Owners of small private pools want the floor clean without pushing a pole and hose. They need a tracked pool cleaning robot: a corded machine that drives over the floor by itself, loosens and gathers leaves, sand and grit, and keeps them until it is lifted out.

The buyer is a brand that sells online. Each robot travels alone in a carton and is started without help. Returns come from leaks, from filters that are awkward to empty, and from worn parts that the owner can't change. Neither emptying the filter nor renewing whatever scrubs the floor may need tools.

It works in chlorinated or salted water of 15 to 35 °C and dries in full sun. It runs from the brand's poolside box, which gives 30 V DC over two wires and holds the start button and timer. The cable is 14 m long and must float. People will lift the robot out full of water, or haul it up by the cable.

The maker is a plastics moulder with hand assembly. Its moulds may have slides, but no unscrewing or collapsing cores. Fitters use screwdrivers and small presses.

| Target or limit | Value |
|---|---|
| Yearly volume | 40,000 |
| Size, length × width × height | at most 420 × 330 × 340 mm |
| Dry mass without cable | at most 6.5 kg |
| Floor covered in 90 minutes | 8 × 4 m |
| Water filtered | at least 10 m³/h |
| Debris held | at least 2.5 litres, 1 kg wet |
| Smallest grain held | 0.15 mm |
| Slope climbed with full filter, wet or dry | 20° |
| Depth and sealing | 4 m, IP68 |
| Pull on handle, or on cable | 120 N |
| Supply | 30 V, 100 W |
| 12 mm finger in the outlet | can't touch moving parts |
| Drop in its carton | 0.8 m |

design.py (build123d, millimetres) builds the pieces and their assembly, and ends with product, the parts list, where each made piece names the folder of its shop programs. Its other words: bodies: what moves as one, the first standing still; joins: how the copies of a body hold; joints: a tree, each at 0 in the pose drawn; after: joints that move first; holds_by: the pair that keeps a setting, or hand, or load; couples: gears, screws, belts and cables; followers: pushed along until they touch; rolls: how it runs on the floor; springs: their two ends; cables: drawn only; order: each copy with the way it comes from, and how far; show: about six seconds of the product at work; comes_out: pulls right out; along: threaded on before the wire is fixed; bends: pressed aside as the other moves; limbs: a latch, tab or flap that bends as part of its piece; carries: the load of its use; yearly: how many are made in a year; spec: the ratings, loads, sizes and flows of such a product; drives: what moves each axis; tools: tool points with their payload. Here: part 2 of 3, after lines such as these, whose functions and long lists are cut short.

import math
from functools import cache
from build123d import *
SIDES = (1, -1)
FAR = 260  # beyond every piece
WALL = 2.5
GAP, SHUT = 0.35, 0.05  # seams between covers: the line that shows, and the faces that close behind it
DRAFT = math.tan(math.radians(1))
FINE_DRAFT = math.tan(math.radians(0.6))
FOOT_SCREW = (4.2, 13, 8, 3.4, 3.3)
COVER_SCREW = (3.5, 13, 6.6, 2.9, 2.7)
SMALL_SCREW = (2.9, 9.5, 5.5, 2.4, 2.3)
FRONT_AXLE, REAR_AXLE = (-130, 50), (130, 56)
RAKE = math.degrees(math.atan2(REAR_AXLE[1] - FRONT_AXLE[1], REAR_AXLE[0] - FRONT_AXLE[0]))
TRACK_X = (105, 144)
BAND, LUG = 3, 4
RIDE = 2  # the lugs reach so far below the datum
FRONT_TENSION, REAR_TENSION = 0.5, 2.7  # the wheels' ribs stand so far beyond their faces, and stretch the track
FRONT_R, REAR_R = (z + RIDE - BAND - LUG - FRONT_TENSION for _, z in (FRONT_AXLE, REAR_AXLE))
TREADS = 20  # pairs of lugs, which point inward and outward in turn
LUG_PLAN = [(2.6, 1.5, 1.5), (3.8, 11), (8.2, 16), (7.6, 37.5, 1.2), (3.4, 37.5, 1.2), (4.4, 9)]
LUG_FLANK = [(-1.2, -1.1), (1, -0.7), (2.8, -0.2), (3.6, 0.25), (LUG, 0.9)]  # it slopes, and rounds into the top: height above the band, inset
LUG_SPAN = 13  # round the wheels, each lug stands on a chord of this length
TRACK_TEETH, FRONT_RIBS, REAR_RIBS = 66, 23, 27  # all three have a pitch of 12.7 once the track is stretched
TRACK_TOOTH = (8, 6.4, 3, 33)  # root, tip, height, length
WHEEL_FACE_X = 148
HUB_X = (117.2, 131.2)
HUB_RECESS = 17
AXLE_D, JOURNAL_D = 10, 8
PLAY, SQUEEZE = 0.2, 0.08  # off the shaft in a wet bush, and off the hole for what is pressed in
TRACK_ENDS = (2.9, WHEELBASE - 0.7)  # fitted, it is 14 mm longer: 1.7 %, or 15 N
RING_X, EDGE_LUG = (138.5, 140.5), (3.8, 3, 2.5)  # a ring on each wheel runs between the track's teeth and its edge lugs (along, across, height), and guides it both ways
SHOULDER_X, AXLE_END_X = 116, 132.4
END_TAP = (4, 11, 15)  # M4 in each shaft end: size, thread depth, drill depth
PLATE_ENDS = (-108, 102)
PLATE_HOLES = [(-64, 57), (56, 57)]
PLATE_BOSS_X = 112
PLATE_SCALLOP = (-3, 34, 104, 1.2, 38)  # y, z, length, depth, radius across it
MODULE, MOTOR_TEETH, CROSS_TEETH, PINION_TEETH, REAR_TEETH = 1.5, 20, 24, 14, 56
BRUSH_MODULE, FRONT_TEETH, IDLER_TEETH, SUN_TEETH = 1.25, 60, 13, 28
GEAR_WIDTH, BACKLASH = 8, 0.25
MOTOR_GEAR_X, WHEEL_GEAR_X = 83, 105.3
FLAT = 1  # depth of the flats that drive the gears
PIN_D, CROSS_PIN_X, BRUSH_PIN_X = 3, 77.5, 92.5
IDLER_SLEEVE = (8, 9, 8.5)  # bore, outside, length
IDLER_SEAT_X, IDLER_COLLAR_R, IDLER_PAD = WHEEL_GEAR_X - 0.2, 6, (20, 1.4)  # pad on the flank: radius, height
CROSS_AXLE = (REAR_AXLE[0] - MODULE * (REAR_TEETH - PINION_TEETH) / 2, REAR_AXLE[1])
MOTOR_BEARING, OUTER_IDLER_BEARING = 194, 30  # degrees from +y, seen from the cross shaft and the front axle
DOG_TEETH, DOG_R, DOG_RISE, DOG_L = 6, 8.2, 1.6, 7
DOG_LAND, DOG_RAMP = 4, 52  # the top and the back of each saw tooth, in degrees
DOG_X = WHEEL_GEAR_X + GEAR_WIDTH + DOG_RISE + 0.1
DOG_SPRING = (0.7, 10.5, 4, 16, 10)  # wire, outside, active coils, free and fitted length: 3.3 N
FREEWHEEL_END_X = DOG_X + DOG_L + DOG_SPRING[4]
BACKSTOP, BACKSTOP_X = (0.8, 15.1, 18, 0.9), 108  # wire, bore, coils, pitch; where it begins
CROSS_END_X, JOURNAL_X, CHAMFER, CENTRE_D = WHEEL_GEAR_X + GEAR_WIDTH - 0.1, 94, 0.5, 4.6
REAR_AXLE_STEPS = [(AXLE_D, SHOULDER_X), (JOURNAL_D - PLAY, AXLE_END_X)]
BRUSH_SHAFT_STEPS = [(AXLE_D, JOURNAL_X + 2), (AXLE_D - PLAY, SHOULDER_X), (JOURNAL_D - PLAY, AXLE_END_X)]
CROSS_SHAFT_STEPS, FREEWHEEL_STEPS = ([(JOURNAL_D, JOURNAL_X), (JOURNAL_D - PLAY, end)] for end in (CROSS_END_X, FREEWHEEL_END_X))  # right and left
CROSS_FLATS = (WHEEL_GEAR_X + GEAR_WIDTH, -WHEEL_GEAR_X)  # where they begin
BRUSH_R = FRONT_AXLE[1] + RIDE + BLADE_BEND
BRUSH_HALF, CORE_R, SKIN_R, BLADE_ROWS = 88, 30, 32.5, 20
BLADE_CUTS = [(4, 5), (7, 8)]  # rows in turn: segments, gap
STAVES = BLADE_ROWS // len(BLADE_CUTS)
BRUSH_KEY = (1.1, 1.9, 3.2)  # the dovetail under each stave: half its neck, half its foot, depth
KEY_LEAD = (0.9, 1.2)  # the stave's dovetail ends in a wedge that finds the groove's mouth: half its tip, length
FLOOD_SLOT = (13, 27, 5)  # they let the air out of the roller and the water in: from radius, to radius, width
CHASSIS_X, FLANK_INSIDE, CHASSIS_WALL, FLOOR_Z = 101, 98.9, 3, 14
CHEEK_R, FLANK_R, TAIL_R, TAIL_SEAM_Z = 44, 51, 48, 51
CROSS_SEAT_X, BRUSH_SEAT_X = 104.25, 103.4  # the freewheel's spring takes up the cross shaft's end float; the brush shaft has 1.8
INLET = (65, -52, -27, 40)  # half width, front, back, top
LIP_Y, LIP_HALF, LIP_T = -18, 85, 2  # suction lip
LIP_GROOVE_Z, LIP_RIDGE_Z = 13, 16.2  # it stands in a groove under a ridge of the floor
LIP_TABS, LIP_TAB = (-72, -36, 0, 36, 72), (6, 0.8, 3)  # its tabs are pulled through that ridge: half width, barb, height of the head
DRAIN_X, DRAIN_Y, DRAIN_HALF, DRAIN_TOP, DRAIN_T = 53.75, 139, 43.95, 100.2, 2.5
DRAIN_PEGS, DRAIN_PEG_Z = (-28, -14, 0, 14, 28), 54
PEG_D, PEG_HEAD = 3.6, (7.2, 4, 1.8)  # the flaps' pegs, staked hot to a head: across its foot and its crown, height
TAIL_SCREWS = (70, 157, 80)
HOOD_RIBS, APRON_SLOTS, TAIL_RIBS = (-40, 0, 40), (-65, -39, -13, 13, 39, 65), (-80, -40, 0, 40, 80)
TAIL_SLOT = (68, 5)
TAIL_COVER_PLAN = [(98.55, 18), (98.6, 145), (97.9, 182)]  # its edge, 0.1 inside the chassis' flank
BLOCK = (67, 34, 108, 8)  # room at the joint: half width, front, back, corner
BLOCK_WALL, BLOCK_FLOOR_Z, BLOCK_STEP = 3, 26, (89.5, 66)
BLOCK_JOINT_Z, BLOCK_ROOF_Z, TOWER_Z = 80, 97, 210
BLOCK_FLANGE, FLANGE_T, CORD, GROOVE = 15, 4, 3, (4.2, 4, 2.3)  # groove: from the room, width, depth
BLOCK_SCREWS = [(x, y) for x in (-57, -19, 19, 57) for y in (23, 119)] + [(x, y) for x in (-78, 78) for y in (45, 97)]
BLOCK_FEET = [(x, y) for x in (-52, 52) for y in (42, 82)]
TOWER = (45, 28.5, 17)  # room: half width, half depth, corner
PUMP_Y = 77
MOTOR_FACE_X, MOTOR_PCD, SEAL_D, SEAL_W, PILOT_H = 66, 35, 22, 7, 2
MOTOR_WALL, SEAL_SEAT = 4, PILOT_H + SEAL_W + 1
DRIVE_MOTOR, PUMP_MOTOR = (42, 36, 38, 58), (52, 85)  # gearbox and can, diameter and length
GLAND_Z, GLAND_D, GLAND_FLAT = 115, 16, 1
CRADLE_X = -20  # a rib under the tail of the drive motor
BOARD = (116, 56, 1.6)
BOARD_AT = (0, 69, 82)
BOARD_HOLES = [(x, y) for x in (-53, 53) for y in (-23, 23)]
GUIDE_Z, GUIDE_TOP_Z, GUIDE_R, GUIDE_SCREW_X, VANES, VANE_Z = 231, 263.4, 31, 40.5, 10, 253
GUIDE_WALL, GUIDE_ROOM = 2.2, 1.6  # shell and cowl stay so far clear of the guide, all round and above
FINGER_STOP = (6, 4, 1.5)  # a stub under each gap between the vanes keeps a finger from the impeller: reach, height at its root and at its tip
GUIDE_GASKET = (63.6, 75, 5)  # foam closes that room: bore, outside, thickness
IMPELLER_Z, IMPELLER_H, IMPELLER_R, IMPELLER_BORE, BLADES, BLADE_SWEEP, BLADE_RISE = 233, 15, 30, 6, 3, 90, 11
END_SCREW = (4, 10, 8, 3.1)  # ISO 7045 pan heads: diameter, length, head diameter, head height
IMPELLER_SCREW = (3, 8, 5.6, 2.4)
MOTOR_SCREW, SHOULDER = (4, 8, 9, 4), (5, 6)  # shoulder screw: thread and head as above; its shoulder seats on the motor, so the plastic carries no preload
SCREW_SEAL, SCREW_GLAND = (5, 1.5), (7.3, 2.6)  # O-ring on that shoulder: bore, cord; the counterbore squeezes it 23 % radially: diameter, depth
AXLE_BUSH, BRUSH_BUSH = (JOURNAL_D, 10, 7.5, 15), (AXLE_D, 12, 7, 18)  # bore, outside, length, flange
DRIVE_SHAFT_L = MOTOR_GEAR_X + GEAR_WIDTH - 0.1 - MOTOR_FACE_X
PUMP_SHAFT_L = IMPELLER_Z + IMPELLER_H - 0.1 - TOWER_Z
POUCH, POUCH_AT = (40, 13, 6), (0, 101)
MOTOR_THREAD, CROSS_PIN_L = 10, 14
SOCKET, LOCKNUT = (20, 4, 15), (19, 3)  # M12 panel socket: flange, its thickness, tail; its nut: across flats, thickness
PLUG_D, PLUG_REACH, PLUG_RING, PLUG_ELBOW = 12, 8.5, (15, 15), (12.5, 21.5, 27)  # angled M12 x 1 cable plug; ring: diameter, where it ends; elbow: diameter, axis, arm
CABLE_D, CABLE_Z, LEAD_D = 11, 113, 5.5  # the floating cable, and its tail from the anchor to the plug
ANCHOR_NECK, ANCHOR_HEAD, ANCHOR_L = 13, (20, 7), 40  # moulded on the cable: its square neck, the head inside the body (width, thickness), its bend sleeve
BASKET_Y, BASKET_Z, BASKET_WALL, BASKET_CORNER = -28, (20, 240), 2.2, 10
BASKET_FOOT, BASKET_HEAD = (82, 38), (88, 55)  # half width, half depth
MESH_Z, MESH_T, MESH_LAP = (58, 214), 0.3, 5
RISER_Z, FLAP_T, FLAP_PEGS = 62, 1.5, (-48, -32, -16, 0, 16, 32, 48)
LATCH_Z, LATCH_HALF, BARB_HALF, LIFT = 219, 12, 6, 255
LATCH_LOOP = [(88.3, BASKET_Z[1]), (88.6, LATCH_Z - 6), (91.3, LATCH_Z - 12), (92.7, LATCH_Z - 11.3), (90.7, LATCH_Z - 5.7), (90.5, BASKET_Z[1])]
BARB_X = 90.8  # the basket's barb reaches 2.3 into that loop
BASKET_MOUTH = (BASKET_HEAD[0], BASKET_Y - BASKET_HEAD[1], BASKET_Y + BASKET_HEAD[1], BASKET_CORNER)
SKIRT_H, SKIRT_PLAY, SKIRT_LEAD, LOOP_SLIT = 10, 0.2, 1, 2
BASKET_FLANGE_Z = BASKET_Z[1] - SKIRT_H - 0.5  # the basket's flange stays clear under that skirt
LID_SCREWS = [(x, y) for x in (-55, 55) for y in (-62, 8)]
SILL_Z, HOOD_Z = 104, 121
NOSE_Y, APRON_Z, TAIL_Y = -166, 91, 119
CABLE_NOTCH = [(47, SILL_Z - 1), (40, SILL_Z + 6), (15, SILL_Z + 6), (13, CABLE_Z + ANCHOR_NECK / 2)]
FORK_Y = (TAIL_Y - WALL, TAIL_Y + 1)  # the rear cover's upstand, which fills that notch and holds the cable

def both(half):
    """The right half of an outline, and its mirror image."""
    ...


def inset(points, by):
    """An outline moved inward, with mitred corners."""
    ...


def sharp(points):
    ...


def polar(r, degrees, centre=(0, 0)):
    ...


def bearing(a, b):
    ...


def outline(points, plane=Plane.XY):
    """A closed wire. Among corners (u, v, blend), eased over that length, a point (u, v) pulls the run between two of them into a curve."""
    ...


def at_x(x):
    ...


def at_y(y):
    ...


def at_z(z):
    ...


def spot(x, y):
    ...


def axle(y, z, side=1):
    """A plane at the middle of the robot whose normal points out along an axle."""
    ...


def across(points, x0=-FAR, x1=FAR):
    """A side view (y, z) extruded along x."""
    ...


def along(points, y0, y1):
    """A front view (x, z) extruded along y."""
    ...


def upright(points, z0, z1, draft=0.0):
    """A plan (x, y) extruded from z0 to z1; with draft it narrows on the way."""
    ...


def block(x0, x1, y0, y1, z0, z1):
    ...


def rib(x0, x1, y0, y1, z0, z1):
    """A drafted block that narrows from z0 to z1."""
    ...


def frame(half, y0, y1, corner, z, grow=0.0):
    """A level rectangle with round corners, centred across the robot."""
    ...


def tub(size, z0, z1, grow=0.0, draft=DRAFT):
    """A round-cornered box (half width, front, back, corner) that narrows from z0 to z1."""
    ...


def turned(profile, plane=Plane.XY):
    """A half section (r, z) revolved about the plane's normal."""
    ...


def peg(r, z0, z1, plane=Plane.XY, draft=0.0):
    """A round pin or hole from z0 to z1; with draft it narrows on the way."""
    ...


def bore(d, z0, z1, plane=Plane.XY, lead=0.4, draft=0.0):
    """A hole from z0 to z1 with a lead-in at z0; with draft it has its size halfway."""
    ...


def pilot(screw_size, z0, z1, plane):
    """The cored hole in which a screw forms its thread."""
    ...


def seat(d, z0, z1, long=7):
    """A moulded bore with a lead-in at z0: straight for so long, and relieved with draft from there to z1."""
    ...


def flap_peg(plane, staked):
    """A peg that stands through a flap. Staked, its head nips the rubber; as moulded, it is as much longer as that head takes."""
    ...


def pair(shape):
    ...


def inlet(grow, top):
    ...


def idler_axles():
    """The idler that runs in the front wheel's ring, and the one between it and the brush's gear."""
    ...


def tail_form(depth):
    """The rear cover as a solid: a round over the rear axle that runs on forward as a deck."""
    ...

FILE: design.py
def make_rear_cover():
    x, y, head = TAIL_SCREWS
    half, high = TAIL_SLOT
    seam, deck, edge = TAIL_SEAM_Z + GAP, SILL_Z - 0.7 * WALL, TAIL_COVER_PLAN[0][0] - 0.3
    cheek = (ANCHOR_HEAD[0] / 2 + 0.1, ANCHOR_HEAD[0] / 2 + 2.5, FORK_Y[0] - ANCHOR_HEAD[1] + 0.5)
    with BuildPart() as cover:
        add(tail_form(0))
        add(tail_form(WALL), mode=Mode.SUBTRACT)
        add(upright(both(TAIL_COVER_PLAN), seam, 150), mode=Mode.INTERSECT)
        add(upright(sharp(both([(94.4, 0), (94.4, 54, 2), (73, 54), (73, TAIL_Y - 4.5, 3)])), 90, 110), mode=Mode.SUBTRACT)
        add(along(both([(half + 2, seam - 1), (half - 2, seam + high)]), 160, 190), mode=Mode.SUBTRACT)
        for at in TAIL_RIBS:
            groove = turned([(TAIL_R - 1.2, at - 0.5), (TAIL_R + 1, at - 1.6), (TAIL_R + 1, at + 1.6), (TAIL_R - 1.2, at + 0.5)], axle(*REAR_AXLE))
            add(groove & block(-FAR, FAR, REAR_AXLE[0] - 1, FAR, 70, 150), mode=Mode.SUBTRACT)
        inside = tail_form(0.6 * WALL)
        add([peg(4.2, head - 0.2, 110, spot(s * x, y), -DRAFT) & inside for s in SIDES])
        # two ribs take the drain walls' upper edges between them
        add([rib(-edge, edge, y0, y0 + 2, deck, 95) & inside for y0 in (DRAIN_Y - DRAIN_T / 2 - 2, DRAIN_Y + DRAIN_T / 2)])
        # the fork that holds the cable's anchor, braced back to those ribs
        add(rib(-50, 50, *FORK_Y, deck, 125) & along(inset(both(CABLE_NOTCH), 0.1), 0, FAR))
        add(pair(rib(*cheek, FORK_Y[0] + 1, deck, CABLE_Z + 6) & across([(cheek[2], deck), (cheek[2], SILL_Z + 3), (FORK_Y[0], CABLE_Z + 5), (FAR, CABLE_Z + 5), (FAR, deck)])))
        add(pair(rib(*cheek, DRAIN_Y - DRAIN_T / 2 - 1, deck, 95.5) & inside))
        add(rib(-ANCHOR_NECK / 2, ANCHOR_NECK / 2, TAIL_Y - 5, TAIL_Y + 5, 125, CABLE_Z - ANCHOR_NECK / 2), mode=Mode.SUBTRACT)
        add([pilot(FOOT_SCREW, head - 0.2, head + 11.5, spot(s * x, y)) for s in SIDES], mode=Mode.SUBTRACT)
    return cover.part


def drain_wall(staked):
    """Lies in its own plane: y is up."""
    with BuildPart() as wall:
        with BuildSketch():
            Polygon(*both([(DRAIN_HALF, FLOOR_Z), (DRAIN_HALF + FINE_DRAFT * (DRAIN_TOP - FLOOR_Z), DRAIN_TOP)]), align=None)
            with Locations((0, 34)), GridLocations(33, 0, 2, 1):
                RectangleRounded(29, 22, 3, mode=Mode.SUBTRACT)
        extrude(amount=DRAIN_T)
        add([flap_peg(Plane((x, DRAIN_PEG_Z, DRAIN_T)), staked) for x in DRAIN_PEGS])
    return wall.part


def make_drain_wall():
    return drain_wall(staked=True)


def make_drain_flap():
    with BuildPart() as flap:
        with BuildSketch():
            with Locations((0, 40)):
                RectangleRounded(70, 40, 3)
            with Locations(*[(x, DRAIN_PEG_Z) for x in DRAIN_PEGS]):
                Circle(PEG_D / 2 + 0.05, mode=Mode.SUBTRACT)
        extrude(amount=FLAP_T)
    return flap.part


def make_suction_lip():
    half, barb, head = LIP_TAB
    tab = both([(half, LIP_GROOVE_Z), (half, LIP_RIDGE_Z), (half + barb, LIP_RIDGE_Z), (half + barb, LIP_RIDGE_Z + 0.6), (half - 0.6, LIP_RIDGE_Z + head)])
    with BuildPart() as lip:
        with BuildSketch():
            Polygon(*both([(LIP_HALF - 3, 0.2 - RIDE), (LIP_HALF, 4), (LIP_HALF, LIP_GROOVE_Z)]), align=None)
            with Locations(*[(x, 0) for x in LIP_TABS]):
                Polygon(*tab, align=None)
        extrude(amount=LIP_T)
    return lip.part


# ---------------------------------------------------------------- tracks, wheels and side plates

def loop(grow):
    """The track's outline, grow outside the band's inner face; the front axle is the origin and the rear one lies on x."""
    x0, x1 = TRACK_ENDS
    tilt = math.degrees(math.asin((REAR_R - FRONT_R) / (x1 - x0)))
    front = [Vector(polar(FRONT_R + FRONT_TENSION + grow, a, (x0, 0))) for a in (90 + tilt, 180, 270 - tilt)]
    rear = [Vector(polar(REAR_R + FRONT_TENSION + grow, a, (x1, 0))) for a in (-90 - tilt, 0, 90 + tilt)]
    return [Edge.make_three_point_arc(*rear), Edge.make_line(rear[2], front[0]), Edge.make_three_point_arc(*front), Edge.make_line(front[2], rear[0])]


def stations(count, shift=0.0, span=0.1):
    """Planes evenly spaced along the middle of the band, from the rear apex, each on a chord of that span: x along it, y across, z out of it."""
    edges = loop(BAND / 2)
    length = sum(e.length for e in edges)

    def point(run):
        run = (edges[0].length / 2 + run) % length
        for edge in edges:
            if run <= edge.length:
                break
            run -= edge.length
        return edge.position_at(run / edge.length)

    chords = [[point((k + shift) * length / count + s * span / 2) for s in SIDES] for k in range(count)]
    return [Plane((a + b) / 2, x_dir=a - b, z_dir=(a - b).cross(Vector(0, 0, 1))) for a, b in chords]


def lug():
    """A lug of the tread, with its nose at the track's inner edge."""
    return Solid.make_loft([outline(inset(both([(u, v, *[b - by / 2 for b in blend]) for u, v, *blend in LUG_PLAN]), by), at_z(BAND / 2 + high)) for high, by in LUG_FLANK])


def make_track():
    width = TRACK_X[1] - TRACK_X[0]
    root, tip, high, long = TRACK_TOOTH
    tooth = along(both([(tip / 2, -BAND / 2 - high), (root / 2, -BAND / 2), (root / 2, 0)]), 0, long)
    edge_lug = block(-EDGE_LUG[0] / 2, EDGE_LUG[0] / 2, width - EDGE_LUG[1], width, -BAND / 2 - EDGE_LUG[2], 0)
    lugs = [lug(), lug().mirror(at_y(width / 2))]
    with BuildPart() as track:
        add(Solid.extrude(Face(Wire(loop(BAND))), (0, 0, width)))
        add(Solid.extrude(Face(Wire(loop(0))), (0, 0, width)), mode=Mode.SUBTRACT)
        add([one.moved(at.location) for one, shift in zip(lugs, (0.75, 0.25)) for at in stations(TREADS, shift, LUG_SPAN)])
        add([tooth.moved(at.location) for at in stations(TRACK_TEETH)])
        add([edge_lug.moved(at.location) for at in stations(TRACK_TEETH, 0.5)])
    return track.part


def involute(module, teeth, z, thick, above, below):
    """Teeth of 20 degrees pressure angle, one of them on +x: so much thicker than half the pitch, so high above and below the pitch circle."""
    pitch = module * teeth / 2
    base, tip, root = pitch * math.cos(math.radians(20)), pitch + above, pitch - below

    def half_angle(r):
        roll, at_pitch = math.acos(base / max(r, base)), math.radians(20)
        return math.degrees((math.pi * module / 2 + thick) / (2 * pitch) + math.tan(at_pitch) - at_pitch - math.tan(roll) + roll)

    start, edges = max(base, root), []
    for k in range(teeth):
        def point(r, way, turn=k * 360 / teeth):
            return Vector(*polar(r, turn + way * half_angle(r)), z)
        rise = [start, (start + tip) / 2, tip]
        if root < base:
            edges.append(Edge.make_line(point(root, -1), point(start, -1)))
        edges.append(Edge.make_three_point_arc(*[point(r, -1) for r in rise]))
        edges.append(Edge.make_line(point(tip, -1), point(tip, 1)))
        edges.append(Edge.make_three_point_arc(*[point(r, 1) for r in rise[::-1]]))
        if root < base:
            edges.append(Edge.make_line(point(start, 1), point(root, 1)))
        edges.append(Edge.make_line(point(root, 1), point(root, -1, (k + 1) * 360 / teeth)))
    return Wire(edges)


def wheel(r, ribs, tension, module, teeth):
    """A dished wheel along z, which is the robot's x: ribs outside for the track's teeth, a ring gear inside."""
    x0, x1 = TRACK_X
    lean = (x1 - x0) * math.tan(math.radians(0.55))
    lane = r + tension - EDGE_LUG[2] - 0.2  # the track's edge lugs run here, outside the guide ring
    cored = (module * (teeth / 2 + 1.25) + 2, lane - 2.2)  # a groove in the face, where the rim is thick enough for one
    recess, face, seat_r = HUB_RECESS / 2, WHEEL_FACE_X, (AXLE_BUSH[1] - SQUEEZE) / 2

    def drum(z, less):
        corners = [(r - 3.3 - less, -1.8 + less), (r + tension - less, -1.3 + less), (r + tension - less, 1.3 - less), (r - 3.3 - less, 1.8 - less)]
        return outline([polar(at, (k + 0.5) * 360 / ribs + math.degrees(off / at)) for k in range(ribs) for at, off in corners], at_z(z))

    def ring(z, less):
        return involute(module, teeth, z, BACKLASH / 2 + 0.1 - 2.1 * less, 1.25 * module + 0.1 - less, 0.62 * module + less)

    section = [(seat_r, HUB_X[0], 0), (7.6, HUB_X[0], 0), (7.9, HUB_X[1] - WALL, 0.5), (recess + 2.4, HUB_X[1] - WALL, 1), (recess + 2.7, face - 6.2, 0.5), (r * 0.42, face - 2.2, 6),
               (r * 0.75, face - 2.4), (r - 3.8, x1 + 0.5, 0), (r, x1 + 0.6, 0), (r, x1 + 2.5, 1.3),
               (r - 2.2, x1 + 2.7, 0.5), (r - 2.8, x1 + 1.7, 0), (r - 3.7, x1 + 2.8, 0.5), (r * 0.75, face), (r * 0.41, face + 0.5, 6),
               (recess + 0.3, face - 4, 1.2), (recess, HUB_X[1], 0), (seat_r, HUB_X[1], 0)]
    with BuildPart() as part:
        add(Solid.make_loft([drum(x0, lean), drum(RING_X[0] + 0.5, 0.03)], True))
        add(turned([(0, RING_X[0]), (r + tension, RING_X[0]), (r + tension, RING_X[1]), (lane + 0.1, RING_X[1] + 0.1), (lane, x1 + 0.6), (r - 4, x1 + 0.6), (r - 4, x1 + 1.5), (0, x1 + 1.5)]))
        add(Solid.make_loft([ring(x0 - 0.1, 0), ring(x1 + 1.6, lean)], True), mode=Mode.SUBTRACT)
        add(turned(section))
        if cored[1] > cored[0]:
            add(turned([(cored[0], RING_X[1]), (cored[1], RING_X[1]), (cored[1] + 0.1, face), (cored[0] - 0.1, face)]), mode=Mode.SUBTRACT)
        chamfer([e for e in part.edges().filter_by(GeomType.CIRCLE) if abs(e.radius - seat_r) < 0.01], 0.4)
    return part.part


def make_front_wheel():
    return wheel(FRONT_R, FRONT_RIBS, FRONT_TENSION, BRUSH_MODULE, FRONT_TEETH)


def make_rear_wheel():
    return wheel(REAR_R, REAR_RIBS, REAR_TENSION, MODULE, REAR_TEETH)


def plate_view(x, edge, ends, ribs=0.0):
    """The side plate's outline at x: edge inside the track's band, ends off the wheels, and the rear end so much further for that wheel's taller ribs."""
    slope = math.tan(math.radians(2 * RAKE))
    y0, y1 = PLATE_ENDS[0] + ends - 1.5, PLATE_ENDS[1] - ends + 1.5
    top = [(y, FRONT_AXLE[1] + FRONT_R - edge + (y - FRONT_AXLE[0]) * slope) for y in (y1, y0)]
    with BuildSketch(at_x(x)) as view:
        Polygon(*[(y, FRONT_AXLE[1] - FRONT_R + edge) for y in (y0, y1)], *top, align=None)
        for at, r in ((FRONT_AXLE, FRONT_R), (REAR_AXLE, REAR_R + ribs)):
            with Locations(at):
                Circle(r + ends, mode=Mode.SUBTRACT)
    return view.sketch.face()


def side_plate():
    x0, x1 = TRACK_X
    face, ribs = WHEEL_FACE_X - 0.5, REAR_TENSION - FRONT_TENSION
    y, z, long, deep, r = PLATE_SCALLOP
    spindle = [(0, -long, 0), (r - 4 * deep, -long, 0), (r + 4 * deep, 0), (r - 4 * deep, long, 0), (0, long, 0)]
    scallop, swell = (turned(spindle, Plane((x + r - deep, y, z), z_dir=(0, 1, 0), x_dir=(1, 0, 0))) for x in (face, face - WALL))
    with BuildPart() as plate:
        extrude(plate_view(x1 + 0.3, 0.5, 1.5), amount=1.1, dir=(1, 0, 0))
        loft([plate_view(x1 + 1.4, 0.5, 1.5), plate_view(face, 7, 13)], ruled=True)
        # the skirt carries the track between the wheels
        loft([plate_view(x0 + 1, 3.7, 3.4, ribs), plate_view(x1 + 0.6, 3.3, 3, ribs)], ruled=True)
        loft([plate_view(x0, 5.3, 5, ribs), plate_view(x1 - 0.4, 5.7, 5.4, ribs)], ruled=True, mode=Mode.SUBTRACT)
        loft([plate_view(x1 - 0.4, 5.7, 5.4, ribs), plate_view(face - WALL, 8, 13.5)], ruled=True, mode=Mode.SUBTRACT)
        add(swell & block(x0, face - 2, -FAR, FAR, 0, FAR))
        add(scallop, mode=Mode.SUBTRACT)
        add([peg(5.6, PLATE_BOSS_X - 2, WHEEL_FACE_X - 2, axle(*at), -FINE_DRAFT) for at in PLATE_HOLES])
        for at in PLATE_HOLES:
            add([peg(3.5, PLATE_BOSS_X + 2.2, WHEEL_FACE_X, axle(*at), -FINE_DRAFT), peg(1.9, x0, WHEEL_FACE_X, axle(*at)),
                 peg(3.7, PLATE_BOSS_X, x0, axle(*at), -8 * DRAFT)], mode=Mode.SUBTRACT)
    return plate.part


def make_left_plate():
    return side_plate()


def make_right_plate():
    with BuildPart() as plate:
        add(side_plate())
        mirror(about=Plane.YZ, mode=Mode.REPLACE)
    return plate.part


# ---------------------------------------------------------------- gears and shafts, along z, which is the robot's x

def flatted(d, z0, z1):
    """A bore with a flat toward +x, and a lead-in at z0."""
    return bore(d, z0, z1, lead=0.3) - block(d / 2 - FLAT, d, -d, d, -FAR, FAR)


def gear(module, teeth, z, hub_r):
    """A moulded spur gear from z up, cored out between hub and rim."""
    rim = module * (teeth / 2 - 1.25) - 1.9
    with BuildPart() as part:
        extrude(Face(involute(module, teeth, z, -BACKLASH / 2, 0.9 * module, 1.25 * module)), amount=GEAR_WIDTH, dir=(0, 0, 1))
        if rim - hub_r >= 1.2:
            for face, way in ((z, 1), (z + GEAR_WIDTH, -1)):
                add(turned([(hub_r, face - way), (rim, face - way), (rim - 0.15, face + way * 2.8), (hub_r + 0.15, face + way * 2.8)]), mode=Mode.SUBTRACT)
    return part.part


def make_motor_pinion():
    with BuildPart() as part:
        add(gear(MODULE, MOTOR_TEETH, MOTOR_GEAR_X, 6.6))
        add(flatted(JOURNAL_D + 0.1, MOTOR_GEAR_X, MOTOR_GEAR_X + GEAR_WIDTH), mode=Mode.SUBTRACT)
    return part.part


def cross_hole(z):
    return peg(PIN_D / 2, -20, 20, Plane((0, 0, z), z_dir=(1, 0, 0)))


def make_cross_gear():
    with BuildPart() as part:
        add(gear(MODULE, CROSS_TEETH, MOTOR_GEAR_X, 7.4))
        add(peg(7.3, MOTOR_GEAR_X + 3.5, CROSS_PIN_X - 4.5, draft=FINE_DRAFT))
        add([seat(JOURNAL_D + 0.1, MOTOR_GEAR_X + GEAR_WIDTH, CROSS_PIN_X - 4.5), cross_hole(CROSS_PIN_X)], mode=Mode.SUBTRACT)
    return part.part


def make_wheel_pinion():
    with BuildPart() as part:
        add(gear(MODULE, PINION_TEETH, WHEEL_GEAR_X, 5.5))
        add(flatted(JOURNAL_D - PLAY + 0.1, WHEEL_GEAR_X, WHEEL_GEAR_X + GEAR_WIDTH), mode=Mode.SUBTRACT)
    return part.part

def saw_teeth(floor, way):
    """Face teeth that stand on z = floor and point up (way 1) or down. Turning anticlockwise, the upper set drives the lower by their square sides."""
    pitch, inside = 360 / DOG_TEETH, JOURNAL_D / 2 - 0.5

    def section(angle, high):
        return outline([(r, floor + way * z) for r, z in ((inside, -1), (DOG_R, -1), (DOG_R, high), (inside, high))], Plane.XZ.rotated((0, 0, way * angle)))

    land = Solid.revolve(Face(section(0, DOG_RISE)), DOG_LAND, Axis((0, 0, 0), (0, 0, way)))
    ramp = Solid.make_loft([section(DOG_LAND + DOG_RAMP * k / 4, DOG_RISE * (1 - k / 4)) for k in range(5)])
    return [one.rotate(Axis.Z, k * pitch + way / 2) for k in range(DOG_TEETH) for one in (land, ramp)]


def make_free_pinion():
    face = WHEEL_GEAR_X + GEAR_WIDTH
    with BuildPart() as part:
        add(gear(MODULE, PINION_TEETH, WHEEL_GEAR_X, DOG_R))
        add(turned([(5.5, WHEEL_GEAR_X - 1), (6.9, WHEEL_GEAR_X - 1), (6.75, face - 2.2), (5.65, face - 2.2)]), mode=Mode.SUBTRACT)
        add(saw_teeth(face, 1))
        add(bore(JOURNAL_D, WHEEL_GEAR_X, DOG_X + 1, lead=0.3), mode=Mode.SUBTRACT)
    return part.part


def make_dog():
    with BuildPart() as part:
        add([peg(DOG_R + 0.1, DOG_X, DOG_X + 2.2), peg(6.4, DOG_X + 1, DOG_X + DOG_L, draft=DRAFT)])
        add(saw_teeth(DOG_X, -1))
        add([flatted(JOURNAL_D, DOG_X + DOG_L, DOG_X), peg(JOURNAL_D / 2, DOG_X - DOG_RISE - 1, DOG_X)], mode=Mode.SUBTRACT)
    return part.part


def make_dog_spring():
    wire, outside, _, _, fitted = DOG_SPRING
    with BuildPart() as spring:
        with BuildSketch():
            Circle(outside / 2)
            Circle(outside / 2 - wire, mode=Mode.SUBTRACT)
        extrude(amount=fitted)
    return spring.part


def make_backstop_spring():
    """Ahead, the hub unwinds it and slips; astern, the hub winds it tight, and it holds the wheel to the chassis."""
    wire, inside, coils, pitch = BACKSTOP
    with BuildPart() as spring:
        with BuildSketch():
            Circle(inside / 2 + wire)
            Circle(inside / 2, mode=Mode.SUBTRACT)
        extrude(amount=coils * pitch + wire)
    return spring.part


def make_idler():
    with BuildPart() as part:
        add(gear(BRUSH_MODULE, IDLER_TEETH, WHEEL_GEAR_X, 6))
        add(bore(IDLER_SLEEVE[1] + PLAY, WHEEL_GEAR_X, WHEEL_GEAR_X + GEAR_WIDTH, lead=0.3), mode=Mode.SUBTRACT)
    return part.part


def make_brush_gear():
    with BuildPart() as part:
        add(gear(BRUSH_MODULE, SUN_TEETH, WHEEL_GEAR_X, 7.6))
        add(peg(7.5, WHEEL_GEAR_X + 4, SHOULDER_X - 0.1, draft=DRAFT))
        add([flatted(AXLE_D - PLAY + 0.1, WHEEL_GEAR_X, SHOULDER_X), peg(AXLE_D / 2 + 0.2, WHEEL_GEAR_X + 7.5, SHOULDER_X, draft=-DRAFT)], mode=Mode.SUBTRACT)
    return part.part


def shaft_end(steps):
    """Half section of a shaft from its middle to its tapped end; steps are (diameter, where it ends)."""
    size, thread, drilled = END_TAP
    core, end, half, start = (size - 0.7) / 2, steps[-1][1], [], 0
    for k, (d, x) in enumerate(steps):
        drop = d - (steps[k + 1][0] if k + 1 < len(steps) else 0)
        half += [(d / 2, start)] * bool(k) + ([(d / 2, x - CHAMFER), (d / 2 - CHAMFER, x)] if drop > 1 else [(d / 2, x)])
        start = x
    return half + [(CENTRE_D / 2, end), (size / 2, end - (CENTRE_D - size) / 2 * math.sqrt(3)), (size / 2, end - thread), (core, end - thread), (core, end - drilled + 0.6), (0, end - drilled)]


def shaft(left, right):
    with BuildPart() as part:
        with BuildSketch(Plane.XZ):
            Polygon(*shaft_end(left), *[(r, -z) for r, z in reversed(shaft_end(right))], align=None)
        revolve(axis=Axis.Z)
    return part.part


def make_rear_axle():
    return shaft(REAR_AXLE_STEPS, REAR_AXLE_STEPS)


def make_brush_shaft():
    with BuildPart() as part:
        add(shaft(BRUSH_SHAFT_STEPS, BRUSH_SHAFT_STEPS))
        add(block((AXLE_D - PLAY) / 2 - FLAT, AXLE_D, -AXLE_D, AXLE_D, WHEEL_GEAR_X, SHOULDER_X + 1), mode=Mode.SUBTRACT)
        add([cross_hole(s * BRUSH_PIN_X) for s in SIDES], mode=Mode.SUBTRACT)
    return part.part


def make_cross_shaft():
    with BuildPart() as part:
        add(shaft(FREEWHEEL_STEPS, CROSS_SHAFT_STEPS))
        add([block((JOURNAL_D - PLAY) / 2 - FLAT, AXLE_D, -AXLE_D, AXLE_D, start, math.copysign(FAR, start)) for start in CROSS_FLATS], mode=Mode.SUBTRACT)
        add(cross_hole(CROSS_PIN_X), mode=Mode.SUBTRACT)
    return part.part


# ---------------------------------------------------------------- brush, along z

def grooved_round(z, depth, wedged=False):
    """Section of the core, so deep under its outside. It tapers from its mouth at z = 0, so its dovetail grooves widen outward. Wedged, they have the shape of the staves' keys."""
    neck, foot, deep = BRUSH_KEY
    lean, r = 1.35 * z * FINE_DRAFT, CORE_R + (BRUSH_HALF - z) * FINE_DRAFT
    groove = [(r - deep - depth, foot + lean + 0.8 * depth), (r - 0.8, neck + lean + 1.2 * depth), (r + 1, neck + lean + 1.2 * depth)]
    if wedged:
        tip, long = KEY_LEAD
        groove[:1] = [(r - deep, tip + lean), (r - deep + long, foot + lean - (foot - neck) * long / (deep - 0.8))]
    with BuildSketch(at_z(z)) as view:
        Circle(r - depth)
        with PolarLocations(0, STAVES):
            Polygon(*[(u, -v) for u, v in groove], *groove[::-1], align=None, mode=Mode.SUBTRACT)
    return view.sketch.face()


def core_form(depth, z0, z1, wedged=False):
    return Solid.make_loft([grooved_round(z, depth, wedged).outer_wire() for z in (z0, z1)], True)


def make_brush_core():
    end, hub_end = BRUSH_HALF - 0.5, BRUSH_SEAT_X - BRUSH_BUSH[2]
    r0, r1, wide = FLOOD_SLOT
    with BuildPart() as core:
        add(core_form(0, 0.1, end))
        add(core_form(2, 0, end - WALL), mode=Mode.SUBTRACT)
        with BuildSketch(at_z(end + 1)):
            with PolarLocations((r0 + r1) / 2, STAVES, start_angle=180 / STAVES):
                SlotOverall(r1 - r0, wide)
        extrude(amount=-WALL - 1.5, mode=Mode.SUBTRACT)
        add(turned([(0, 76), (7.6, 76), (7.9, end - 1), (8, end - 1), (7.8, hub_end), (0, hub_end)]))
        add([seat(AXLE_D + 0.1, hub_end, 76), cross_hole(BRUSH_PIN_X)], mode=Mode.SUBTRACT)
    return core.part


def make_brush_skin():
    """One of the staves that cover the core, with two rows of blades. Its dovetail snaps into a groove, so a worn one is changed by hand."""
    blades, pitch, end = [], 360 / BLADE_ROWS, BRUSH_HALF - 0.5
    for row, (count, gap) in enumerate(BLADE_CUTS):
        long = (2 * end - 1 - (count - 1) * gap) / count
        for k in range(count):
            z = 0.5 - end + k * (long + gap)
            root = outline([(-1.05, z), (1.05, z), (1.05, z + long), (-1.05, z + long)], at_x(SKIN_R - 1))
            tip = outline([(-0.65, z + 0.5), (0.65, z + 0.5), (0.65, z + long - 0.5), (-0.65, z + long - 0.5)], at_x(BRUSH_R))
            blades.append(Solid.make_loft([root, tip], True).rotate(Axis.Z, (row - 0.5) * pitch))
    with BuildPart() as stave:
        Cylinder(SKIN_R, 2 * end)
        add(upright([(0, 0), polar(FAR, 0.2 - pitch), polar(FAR, pitch - 0.2)], -FAR, FAR), mode=Mode.INTERSECT)
        add(blades)
        cup = core_form(0, 0, BRUSH_HALF, wedged=True)
        add([cup, cup.mirror(Plane.XY)], mode=Mode.SUBTRACT)
    return stave.part


# ---------------------------------------------------------------- sealed motor block and pump

MOTOR_AXLE = polar(MODULE * (MOTOR_TEETH + CROSS_TEETH) / 2, MOTOR_BEARING, CROSS_AXLE)
MOTOR_SCREWS = [polar(MOTOR_PCD / 2, a) for a in (45, 135, 225, 315)]


def seal_boss(plane):
    """On the wall that a motor's face is screwed to, at z = 0: the boss that holds its pilot and its shaft seal, and one round each screw."""
    return peg(12.95, 1, SEAL_SEAT, plane, DRAFT) + [peg(5.1, 2, SHOULDER[1], plane.shift_origin(plane.from_local_coords(at)), DRAFT) for at in MOTOR_SCREWS]


def seal_holes(plane):
    (d, long), (gland, deep) = SHOULDER, SCREW_GLAND
    hole = [(0, -0.5), (d / 2 + 0.1, -0.5), (d / 2 + 0.1, long - deep), (gland / 2, long - deep), (gland / 2, long - 0.4), (gland / 2 + 0.25, long + 0.05), (0, long + 0.05)]
    return [bore(SEAL_D, SEAL_SEAT, -0.5, plane, 0.5), *[turned(hole, plane.shift_origin(plane.from_local_coords(at))) for at in MOTOR_SCREWS]]


def block_tub_form(grow):
    """The tub's room, grown; it steps forward where the cross shaft passes."""
    back, step = BLOCK_STEP[0] + grow, BLOCK_STEP[1] - grow
    passage = across([(back - step * FINE_DRAFT, 0, 0), (back, step, 2), (FAR, step, 0), (FAR, 0, 0)])
    return tub(BLOCK, BLOCK_JOINT_Z + 1, BLOCK_FLOOR_Z - grow, grow, FINE_DRAFT) - passage


def make_block_tub():
    y, z = MOTOR_AXLE
    face = axle(y, z).offset(MOTOR_FACE_X)
    middle, wide, deep = GROOVE
    under = BLOCK_JOINT_Z - FLANGE_T
    with BuildPart() as part:
        add(block_tub_form(BLOCK_WALL))
        add(tub(BLOCK, BLOCK_JOINT_Z, under, BLOCK_FLANGE))
        add([peg(3.6, under + 1, under - 8, spot(*at), DRAFT) for at in BLOCK_SCREWS])
        add([peg(4.5, BLOCK_FLOOR_Z - 1, FLOOR_Z, spot(*at), DRAFT) for at in BLOCK_FEET])
        add([block_tub_form(0), block(-FAR, FAR, -FAR, FAR, BLOCK_JOINT_Z, 150)], mode=Mode.SUBTRACT)
        add([peg(3.6, BLOCK_FLOOR_Z - 1, BLOCK_FLOOR_Z + 1.5, spot(*at), 20 * DRAFT) for at in BLOCK_FEET])
        # a fence on the step pinches the desiccant, away from the motors
        fence, shelf = (POUCH[0] / 2 - 0.5, POUCH_AT[1] - POUCH[1] / 2 + 0.5, POUCH_AT[1] + POUCH[1] / 2 - 0.5, 1.5), BLOCK_STEP[1]
        add(tub(fence, shelf - 1, shelf + 8, 1.9) - tub(fence, shelf + 9, shelf - 2, 0.1))
        add(rib(CRADLE_X - 1.1, CRADLE_X + 1.1, y - 15, y + 15, BLOCK_FLOOR_Z - 1, z - 11) - peg(DRIVE_MOTOR[2] / 2 + 0.1, -FAR, FAR, axle(y, z)))
        # the motor's face bears on the foot of a pad, and on two bosses where the pad has drawn back
        pad = [(MOTOR_FACE_X, z - 17), (MOTOR_FACE_X, z - 9.5), (MOTOR_FACE_X + 0.24, z + 17), (MOTOR_FACE_X + 2, z + 17), (MOTOR_FACE_X + 2, BLOCK_FLOOR_Z - 1), (MOTOR_FACE_X - 0.06, BLOCK_FLOOR_Z - 1)]
        add([along(pad, y - 17, y + 17), *[peg(3.5, MOTOR_FACE_X, MOTOR_FACE_X + 1, axle(y + u, z + v)) for u, v in MOTOR_SCREWS[:2]]])
        add(peg(22, 2, MOTOR_WALL, face) & block(0, FAR, y - 17.5, y + 17.5, z - 17.5, z + 17))
        add(seal_boss(face))
        add(seal_holes(face), mode=Mode.SUBTRACT)
        add(tub(BLOCK, BLOCK_JOINT_Z + 1, BLOCK_JOINT_Z - deep, middle + wide / 2) - tub(BLOCK, BLOCK_JOINT_Z - deep - 1, BLOCK_JOINT_Z + 2, middle - wide / 2), mode=Mode.SUBTRACT)
        add([pilot(COVER_SCREW, BLOCK_JOINT_Z, under - 9, spot(*at)) for at in BLOCK_SCREWS], mode=Mode.SUBTRACT)
        add([pilot(FOOT_SCREW, FLOOR_Z, FLOOR_Z + 11, spot(*at)) for at in BLOCK_FEET], mode=Mode.SUBTRACT)
    return part.part


def tower(grow):
    half, deep, corner = TOWER
    return tub((half, PUMP_Y - deep, PUMP_Y + deep, corner), BLOCK_ROOF_Z - 2, TOWER_Z + grow * MOTOR_WALL / BLOCK_WALL, grow, FINE_DRAFT)


def gland_plane():
    """On the outside of the tower's right wall, looking out; y is up."""
    return Plane((-TOWER[0] - BLOCK_WALL + (GLAND_Z - BLOCK_ROOF_Z + 2) * FINE_DRAFT, PUMP_Y, GLAND_Z), x_dir=(0, -1, 0), z_dir=(-1, 0, FINE_DRAFT))


def gland_flat(play):
    """What the flat takes off the socket's stud and off its hole, so that it can't turn."""
    return block(-GLAND_D, GLAND_D, -GLAND_D, GLAND_FLAT - GLAND_D / 2 - play, -SOCKET[2] - 1, 2 * bool(play))


def make_block_cover():
    face = Plane((0, PUMP_Y, TOWER_Z))
    lip = 1.9
    posts = [spot(BOARD_AT[0] + x, BOARD_AT[1] + y) for x, y in BOARD_HOLES]
    board_top = BOARD_AT[2] + BOARD[2]
    with BuildPart() as part:
        add(tub(BLOCK, BLOCK_JOINT_Z, BLOCK_JOINT_Z + FLANGE_T, BLOCK_FLANGE))
        add(tub(BLOCK, BLOCK_JOINT_Z + 1, BLOCK_ROOF_Z + BLOCK_WALL, BLOCK_WALL - lip + 0.2))
        add(tub(BLOCK, BLOCK_JOINT_Z + 1, BLOCK_JOINT_Z - 2, -0.15, 5 * DRAFT))
        add([tower(BLOCK_WALL), seal_boss(face)])
        add([peg(3.8, TOWER_Z + 1, GUIDE_Z, spot(s * GUIDE_SCREW_X, PUMP_Y), DRAFT) for s in SIDES])
        add([tub(BLOCK, BLOCK_JOINT_Z - 3, BLOCK_ROOF_Z, -lip + 0.2), tower(0)], mode=Mode.SUBTRACT)
        add([peg(3.2, BLOCK_ROOF_Z + 1, board_top, at, DRAFT) for at in posts])
        add([pilot(SMALL_SCREW, board_top, board_top + 12, at) for at in posts], mode=Mode.SUBTRACT)
        add([pilot(COVER_SCREW, GUIDE_Z, GUIDE_Z - 16, spot(s * GUIDE_SCREW_X, PUMP_Y)) for s in SIDES], mode=Mode.SUBTRACT)
        add([peg(1.9, BLOCK_JOINT_Z - 1, BLOCK_JOINT_Z + FLANGE_T + 1, spot(*at)) for at in BLOCK_SCREWS], mode=Mode.SUBTRACT)
        add([*seal_holes(face), gland_plane().location * (peg(GLAND_D / 2 + 0.1, -BLOCK_WALL - 1, 1) - gland_flat(0.1))], mode=Mode.SUBTRACT)
    return part.part


def blade(angles, below, above, r0, r1):
    """A piece of a right-hand screw surface, from below to above it."""
    return Solid.make_loft([outline([(r, h + BLADE_RISE * a / BLADE_SWEEP) for r, h in ((r0, below), (r1, below), (r1, above), (r0, above))], Plane.XZ.rotated((0, 0, a))) for a in angles])


def make_impeller():
    with BuildPart() as part:
        add([peg(6.4, IMPELLER_H / 2, end, draft=DRAFT) for end in (0, IMPELLER_H)])
        one = blade(range(0, BLADE_SWEEP + 1, 15), 0.8, 3.2, 5, IMPELLER_R)
        with PolarLocations(0, BLADES):
            add(one)
        add(flatted(IMPELLER_BORE + 0.1, 0, IMPELLER_H), mode=Mode.SUBTRACT)
    return part.part


def make_flow_guide():
    r, top = GUIDE_R, GUIDE_TOP_Z
    ring = [(r + 3.5, GUIDE_Z, 0), (r + 5.5, GUIDE_Z, 0), (r + 5.4, GUIDE_Z + WALL, 0), (r + 2.7, GUIDE_Z + WALL + 1, 1.5), (r + GUIDE_WALL, top - 2, 0), (r + 1, top, 0), (r + 0.2, top, 0),
            (r, VANE_Z, 0), (r + 0.3, GUIDE_Z + 0.6, 2.5)]
    vane = rib(2.5, r + 1.2, -0.85, 0.85, VANE_Z, top) & along([(0, VANE_Z), (r + 2, VANE_Z), (r + 2, top - 3), (0, top - 7)], -2, 2)
    reach, root, tip = FINGER_STOP
    stub = rib(r - reach, r + 1.2, -0.85, 0.85, VANE_Z, VANE_Z - root) & along([(r - reach, VANE_Z), (r + 2, VANE_Z), (r + 2, VANE_Z - root), (r, VANE_Z - root), (r - reach, VANE_Z - tip)], -2, 2)
    with BuildPart() as guide:
        add(turned(ring))
        add(turned([(0, top - 7, 0), (2.2, top - 7.5, 1), (2.4, VANE_Z, 0), (4.4, VANE_Z, 0), (4.2, top - 4.5, 3), (0, top - 4.5, 0)]))
        with PolarLocations(0, VANES):
            add(vane)
        with PolarLocations(0, VANES, start_angle=180 / VANES):
            add(stub)
        for s in SIDES:
            at = spot(s * GUIDE_SCREW_X, 0)
            add([peg(5.8, GUIDE_Z + WALL - 0.1, GUIDE_Z - 2, at), block(s * (r + 4), s * GUIDE_SCREW_X, -5, 5, GUIDE_Z + 0.1, GUIDE_Z + WALL - 0.2)])
            add([peg(3.6, GUIDE_Z, GUIDE_Z - 3, at, -10 * DRAFT), peg(1.9, GUIDE_Z - 1, GUIDE_Z + 4, at)], mode=Mode.SUBTRACT)
    return guide.part


def make_guide_gasket():
    inside, outside, thick = GUIDE_GASKET
    with BuildPart() as gasket:
        with BuildSketch():
            Circle(outside / 2)
            Circle(inside / 2, mode=Mode.SUBTRACT)
        extrude(amount=thick)
    return gasket.part


def make_board():
    with BuildPart() as board:
        with BuildSketch():
            Rectangle(*BOARD[:2])
            with Locations(*BOARD_HOLES):
                Circle(1.6, mode=Mode.SUBTRACT)
        extrude(amount=BOARD[2])
    return board.part


# ---------------------------------------------------------------- basket

def basket_size(z, depth=0.0):
    """Half width and half depth at a height."""
    part = (z - BASKET_Z[0]) / (BASKET_Z[1] - BASKET_Z[0])
    return [a + (b - a) * part - depth for a, b in zip(BASKET_FOOT, BASKET_HEAD)]


def basket_form(depth, z0, z1):
    sizes = [(z, *basket_size(z, depth)) for z in (z0, z1)]
    return Solid.make_loft([frame(half, BASKET_Y - deep, BASKET_Y + deep, BASKET_CORNER - depth, z) for z, half, deep in sizes], True)


def panel(way, less, z0, z1):
    """The flat of a wall as (across, z), less a margin; way 0 is the front or back, 1 a side."""
    return both([(basket_size(z)[way] - BASKET_CORNER - less, z) for z in (z0, z1)])


def riser(grow, top):
    return inlet(2.12 + grow, top + grow)


FLAP_PEG_Y = INLET[2] - 1.5


def basket_barb():
    """A shelf under two ramps, outside the side wall."""
    wall, y0, y1 = basket_size(LATCH_Z, 1)[0], BASKET_Y - BARB_HALF, BASKET_Y + BARB_HALF
    ramp = [(wall, LATCH_Z), (BARB_X, LATCH_Z), (BARB_X, LATCH_Z + 1), (wall, LATCH_Z + 10)]
    return along(ramp, y0, y1) - block(0, FAR, y0 + 1.6, y1 - 1.6, LATCH_Z + 2, FAR)


def basket(staked):
    z0, z1 = BASKET_Z
    half, y0, y1, _ = INLET
    low, high = MESH_Z[0] + MESH_LAP, MESH_Z[1] - MESH_LAP
    middle = (low + high) / 2
    with BuildPart() as part:
        add(basket_form(-3, BASKET_FLANGE_Z - WALL, BASKET_FLANGE_Z))
        add(block(-FAR, FAR, BASKET_Y - LATCH_HALF - 1, BASKET_Y + LATCH_HALF + 1, 0, FAR), mode=Mode.SUBTRACT)
        add([basket_form(0, z0, BASKET_FLANGE_Z), tub(BASKET_MOUTH, z1, BASKET_FLANGE_Z, draft=-FINE_DRAFT), *pair(basket_barb())])
        add(basket_form(BASKET_WALL, z0 + BASKET_WALL, z1 + 1), mode=Mode.SUBTRACT)
        for a, b in ((low, middle - 3), (middle + 3, high)):
            add(along(panel(0, 1 + MESH_LAP, a, b), -FAR, FAR) - block(-3, 3, -FAR, FAR, 0, 300), mode=Mode.SUBTRACT)
            add(across([(BASKET_Y + y, z) for y, z in panel(1, 1 + MESH_LAP, a, b)]), mode=Mode.SUBTRACT)
        add(riser(2.3, RISER_Z - 2.3) & block(-FAR, FAR, -FAR, FAR, z0 + 1, 300))
        add([riser(0, RISER_Z - 2), tub((half - 3, y0 + 1, y1 - 6, 3), RISER_Z - 3, RISER_Z + 1, draft=0)], mode=Mode.SUBTRACT)
        add(tub((half, y0, y1, 3), z0 - 0.5, z0 + 2, 3.4, 0.7), mode=Mode.SUBTRACT)
        add([flap_peg(Plane((x, FLAP_PEG_Y, RISER_Z)), staked) for x in FLAP_PEGS])
    return part.part


def make_basket():
    return basket(staked=True)


def mesh_slant(way):
    return math.hypot(1, (BASKET_HEAD[1 - way] - BASKET_FOOT[1 - way]) / (BASKET_Z[1] - BASKET_Z[0]))


def mesh_outline(way):
    return [(u, (z - MESH_Z[0]) * mesh_slant(way)) for u, z in panel(way, 1, *MESH_Z)]


def mesh(way):
    with BuildPart() as cloth:
        with BuildSketch():
            Polygon(*mesh_outline(way), align=None)
        extrude(amount=MESH_T)
    return cloth.part


def make_wide_mesh():
    return mesh(0)


def make_narrow_mesh():
    return mesh(1)


def mesh_plane(way, side):
    """On the inside of a basket wall, looking in."""
    out = Vector(side * way, side * (1 - way), 0)
    foot, head = (Vector(0, BASKET_Y, z) + out * basket_size(z, BASKET_WALL)[1 - way] for z in MESH_Z)
    level = out.cross(Vector(0, 0, 1))
    return Plane(foot, x_dir=level, z_dir=level.cross(head - foot))


def make_inlet_flap():
    half, y0, y1, _ = INLET
    with BuildPart() as flap:
        with BuildSketch():
            with Locations((0, (y0 + y1 + 1) / 2)):
                RectangleRounded(2 * half + 4, y1 - y0 + 6, 3)
            with Locations(*[(x, FLAP_PEG_Y) for x in FLAP_PEGS]):
                Circle(PEG_D / 2 + 0.05, mode=Mode.SUBTRACT)
        extrude(amount=FLAP_T)
    return flap.part


def make_basket_cover():
    top = BASKET_Z[1]
    size, hem = BASKET_MOUTH, top - SKIRT_H
    strip = [(x, BASKET_Y + y) for x, y in both([(FAR, -LATCH_HALF), (FAR, LATCH_HALF)])]
    slits = upright(inset(strip, -LOOP_SLIT), top, hem - 1, -DRAFT)
    window = block(-FAR, FAR, BASKET_Y - BARB_HALF - 0.6, BASKET_Y + BARB_HALF + 0.6, LATCH_Z - SHUT, LATCH_Z + 10)
    with BuildPart() as cover:
        add(tub(size, top, hem, 2.5))
        add([tub(size, top, hem, SKIRT_PLAY, -FINE_DRAFT), tub(size, hem, hem + 2 * SKIRT_LEAD, SKIRT_PLAY + SKIRT_LEAD, 0.5), slits], mode=Mode.SUBTRACT)
        add(tub(size, top, top + WALL, 3))
        add(tub(size, top + 1, top - 5, -BASKET_WALL - 0.15, 3 * DRAFT) - tub(size, top - 6, top + 2, -BASKET_WALL - 2))
        add(pair((along(LATCH_LOOP, -FAR, FAR) & upright(strip, top, 0, FINE_DRAFT)) - window))
        add([peg(1.9, top - 1, top + WALL + 1, spot(*at)) for at in LID_SCREWS], mode=Mode.SUBTRACT)
    return cover.part


# ---------------------------------------------------------------- bought parts

def screw(d, long, head, high, *hole):
    """A pan head screw with a cross recess; one that has a pilot hole ends in a point."""
    tip, point = (0.1 * d, 0.8 * d) if hole else (0.38 * d, 0.12 * d)
    with BuildPart() as part:
        add(turned([(0, -long), (tip, -long), (d / 2, point - long), (d / 2, 0), (head / 2, 0), (head / 2, 0.5 * high), (0.32 * head, high), (0, high)]))
        with Locations((0, 0, high)), PolarLocations(0, 2, angular_range=180):
            Box(0.52 * head, 0.12 * head, high, mode=Mode.SUBTRACT)
    return part.part


def make_motor_screw():
    (d, long, head, high), (shoulder, reach) = MOTOR_SCREW, SHOULDER
    with BuildPart() as part:
        add(turned([(0, -long), (d / 2 - 0.5, -long), (d / 2, 0.5 - long), (d / 2, -2), (d / 2 - 0.5, -2), (d / 2 - 0.5, 0), (shoulder / 2, 0), (shoulder / 2, reach),
                    (head / 2, reach), (head / 2, reach + high - 0.4), (head / 2 - 0.4, reach + high), (0, reach + high)]))
        with BuildSketch(at_z(reach + high)):
            RegularPolygon(1.25, 6, major_radius=False)
        extrude(amount=-2, mode=Mode.SUBTRACT)
    return part.part


def make_screw_seal():
    inside, cord = SCREW_SEAL
    with BuildPart() as ring:
        Torus((inside + cord) / 2, cord / 2)
    return ring.part


def washer(inside, outside, thick):
    with BuildPart() as part:
        with BuildSketch():
            Circle(outside / 2)
            Circle(inside / 2, mode=Mode.SUBTRACT)
        extrude(amount=thick)
    return part.part


def bush(inside, outside, long, flange):
    a, b = inside / 2, outside / 2
    with BuildPart() as part:
        add(turned([(a, 1 - long), (b - 0.45, 1 - long), (b, 1.8 - long), (b, 0), (flange / 2, 0), (flange / 2, 1), (a + 0.3, 1), (a, 0.7)]))
    return part.part


def pin(long):
    r = PIN_D / 2
    with BuildPart() as part:
        add(turned([(0, 0), (r - 0.3, 0), (r, 0.3), (r, long - 0.3), (r - 0.3, long), (0, long)]))
    return part.part


def make_shaft_seal():
    """The sprung lip faces the water, at +z; grease lies between it and the second lip."""
    r, room = JOURNAL_D / 2, (SEAL_D - JOURNAL_D) / 2
    ring = [(0.93, 0), (1, 0.1), (1, 0.9), (0.93, 1), (0.76, 1), (0.72, 0.95), (0.72, 0.28)]
    lip = [(0.3, 0.28), (0.25, 0.42), (0.4, 0.6), (0.4, 0.8), (0.3, 0.95), (0.23, 0.95), (0, 0.72), (0.17, 0.34), (0.15, 0.2), (0, 0.08), (0.03, 0)]
    with BuildPart() as seal:
        add(turned([(r + a * room, b * SEAL_W) for a, b in ring + lip]))
    return seal.part


def make_o_ring():
    path = frame(*BLOCK, 0, GROOVE[0])
    with BuildPart() as ring:
        with BuildSketch(Plane(path @ 0, z_dir=path % 0)):
            Circle(CORD / 2)
        sweep(path=path)
    return ring.part


def motor_case(steps):
    """Face on z = 0 with its pilot and four tapped holes; steps are (diameter, length) behind it; two terminals at the back."""
    with BuildPart() as case:
        add(peg(SEAL_D / 2 - 0.05, -1, PILOT_H))
        back = 0
        for d, long in steps:
            add(turned([(0, back), (d / 2 - 0.5, back), (d / 2, back - 0.5), (d / 2, back - long + 1), (d / 2 - 1, back - long), (0, back - long)]))
            back -= long
        add([peg(6.5, back + 1, back - 3), *[block(s * 12, s * 12.6, -2, 2, back + 1, back - 5) for s in SIDES]])
        add([peg(JOURNAL_D / 2 + 0.03, PILOT_H + 1, -15), *[peg(MOTOR_SCREW[0] / 2, 1, -MOTOR_THREAD, spot(*at)) for at in MOTOR_SCREWS]], mode=Mode.SUBTRACT)
    return case.part


def make_drive_motor():
    return motor_case([DRIVE_MOTOR[:2], DRIVE_MOTOR[2:]])


def make_pump_motor():
    return motor_case([PUMP_MOTOR])


def motor_shaft(long, end_d, end_long, tap):
    with BuildPart() as part:
        add(peg(JOURNAL_D / 2, -14.9, long - end_long))
        add(peg(end_d / 2, long - end_long - 1, long) - block(end_d / 2 - FLAT, end_d, -end_d, end_d, long - end_long, long + 1))
        add(peg(tap / 2, long + 1, long - 11), mode=Mode.SUBTRACT)
    return part.part


def make_drive_shaft():
    return motor_shaft(DRIVE_SHAFT_L, JOURNAL_D, GEAR_WIDTH - 0.1, END_SCREW[0])


def make_pump_shaft():
    return motor_shaft(PUMP_SHAFT_L, IMPELLER_BORE, IMPELLER_H - 0.1, IMPELLER_SCREW[0])


def make_cable_socket():
    """M16 stud through the wall, a flange that seals on it, and the M12 thread for the plug."""
    flange, face, tail = SOCKET
    floor = face - PLUG_REACH - 0.5
    with BuildPart() as socket:
        add(turned([(0, -tail), (GLAND_D / 2 - 0.7, -tail), (GLAND_D / 2, 0.7 - tail), (GLAND_D / 2, 0), (flange / 2, 0), (flange / 2, face - 0.4), (flange / 2 - 0.4, face),
                    (PLUG_D / 2, face), (PLUG_D / 2, floor), (0, floor)]))
        add(gland_flat(0), mode=Mode.SUBTRACT)
    return socket.part


def make_cable_plug():
    """The moulded plug on the cable's tail: threaded ring and elbow."""
    face, (ring, end), (d, axis, arm) = SOCKET[1], PLUG_RING, PLUG_ELBOW
    with BuildPart() as plug:
        add(turned([(0, face - PLUG_REACH), (PLUG_D / 2 - 0.5, face - PLUG_REACH), (PLUG_D / 2, face - PLUG_REACH + 0.5), (PLUG_D / 2, face), (ring / 2, face), (ring / 2, end),
                    (d / 2, end), (d / 2, axis + d / 2 - 1), (d / 2 - 1, axis + d / 2), (0, axis + d / 2)]))
        add(turned([(0, 0), (d / 2 - 0.8, 0), (d / 2 - 0.8, arm / 2), (LEAD_D / 2 + 1.2, arm), (0, arm)], Plane((0, 0, axis), z_dir=(0, 1, 0))))
    return plug.part

def make_cable_anchor():
    """Moulded on the floating cable, along z: head, square neck, collar and ribbed bend sleeve. Its neck is nipped between rear cover and lower shell."""
    (wide, thick), neck = ANCHOR_HEAD, FORK_Y[1] - FORK_Y[0]
    collar = CABLE_Z - SILL_Z - 0.3
    ribs = [p for z in range(10, ANCHOR_L - 3, 4) for p in ((7.8 - z / 40, z), (6.6 - z / 80, z + 0.5), (6.6 - z / 80, z + 1.5), (7.7 - z / 40, z + 2))]
    with BuildPart() as anchor:
        with BuildSketch():
            RectangleRounded(wide, 2 * collar, 2)
        extrude(amount=-thick)
        add(block(-ANCHOR_NECK / 2, ANCHOR_NECK / 2, -ANCHOR_NECK / 2, ANCHOR_NECK / 2, 0, neck))
        add(turned([(0, neck), (collar, neck), (collar, neck + 3), *ribs, (6.3, ANCHOR_L), (CABLE_D / 2, ANCHOR_L), (CABLE_D / 2, neck + 3), (0, neck + 3)]))
    return anchor.part


def make_desiccant():
    with BuildPart() as pouch:
        Box(*POUCH, align=(Align.CENTER, Align.CENTER, Align.MIN))
        fillet(pouch.edges(), 2)
    return pouch.part


def make_locknut():
    with BuildPart() as nut:
        with BuildSketch():
            RegularPolygon(LOCKNUT[0] / 2, 6, major_radius=False)
            Circle(GLAND_D / 2, mode=Mode.SUBTRACT)
        extrude(amount=LOCKNUT[1])
    return nut.part


# ---------------------------------------------------------------- where things stand

def on_axle(at, turn=0.0, side=1, x=0.0):
    """A piece on an axle across the robot, x out from the middle, turned from +y toward +z."""
    return axle(*at, side).location * Pos(0, 0, x) * Rot(0, 0, side * turn)


def meshing(at, teeth, mate_at, mate_teeth, mate_turn, ring=False):
    """The turn at which a gear meshes with its mate, which is a spur gear or a ring round it."""
    line, pitch = bearing(mate_at, at), 360 / teeth
    rolled = (mate_turn - line) * mate_teeth / teeth
    return ((line + rolled if ring else line + 180 - rolled + pitch / 2) + pitch / 2) % pitch - pitch / 2


OUTER_IDLER, INNER_IDLER = idler_axles()
REAR_TURN, FRONT_TURN = RAKE, RAKE + 180
CROSS_TURN = meshing(CROSS_AXLE, PINION_TEETH, REAR_AXLE, REAR_TEETH, REAR_TURN, ring=True)
MOTOR_TURN = meshing(MOTOR_AXLE, MOTOR_TEETH, CROSS_AXLE, CROSS_TEETH, CROSS_TURN)
OUTER_TURN = meshing(OUTER_IDLER, IDLER_TEETH, FRONT_AXLE, FRONT_TEETH, FRONT_TURN, ring=True)
INNER_TURN = meshing(INNER_IDLER, IDLER_TEETH, OUTER_IDLER, IDLER_TEETH, OUTER_TURN)
BRUSH_TURN = meshing(FRONT_AXLE, SUN_TEETH, INNER_IDLER, IDLER_TEETH, INNER_TURN) + 8 * 360 / SUN_TEETH
DOWN = Rot(180, 0, 0)
DRIVE_FACE = on_axle(MOTOR_AXLE, x=MOTOR_FACE_X)
PUMP_FACE = Pos(0, PUMP_Y, TOWER_Z)
MOTOR_SEATS = [face * Pos(*at) for face in (DRIVE_FACE, PUMP_FACE) for at in MOTOR_SCREWS]
SHAFT_ENDS = [on_axle(MOTOR_AXLE, x=MOTOR_GEAR_X + GEAR_WIDTH), on_axle(CROSS_AXLE, x=FREEWHEEL_END_X), on_axle(CROSS_AXLE, 0, -1, WHEEL_GEAR_X + GEAR_WIDTH),
              *[on_axle(at, 0, s, AXLE_END_X) for at in (REAR_AXLE, FRONT_AXLE) for s in SIDES]]
IDLER_ENDS = [on_axle(at, x=IDLER_SEAT_X + IDLER_SLEEVE[2]) for at in (OUTER_IDLER, INNER_IDLER)]
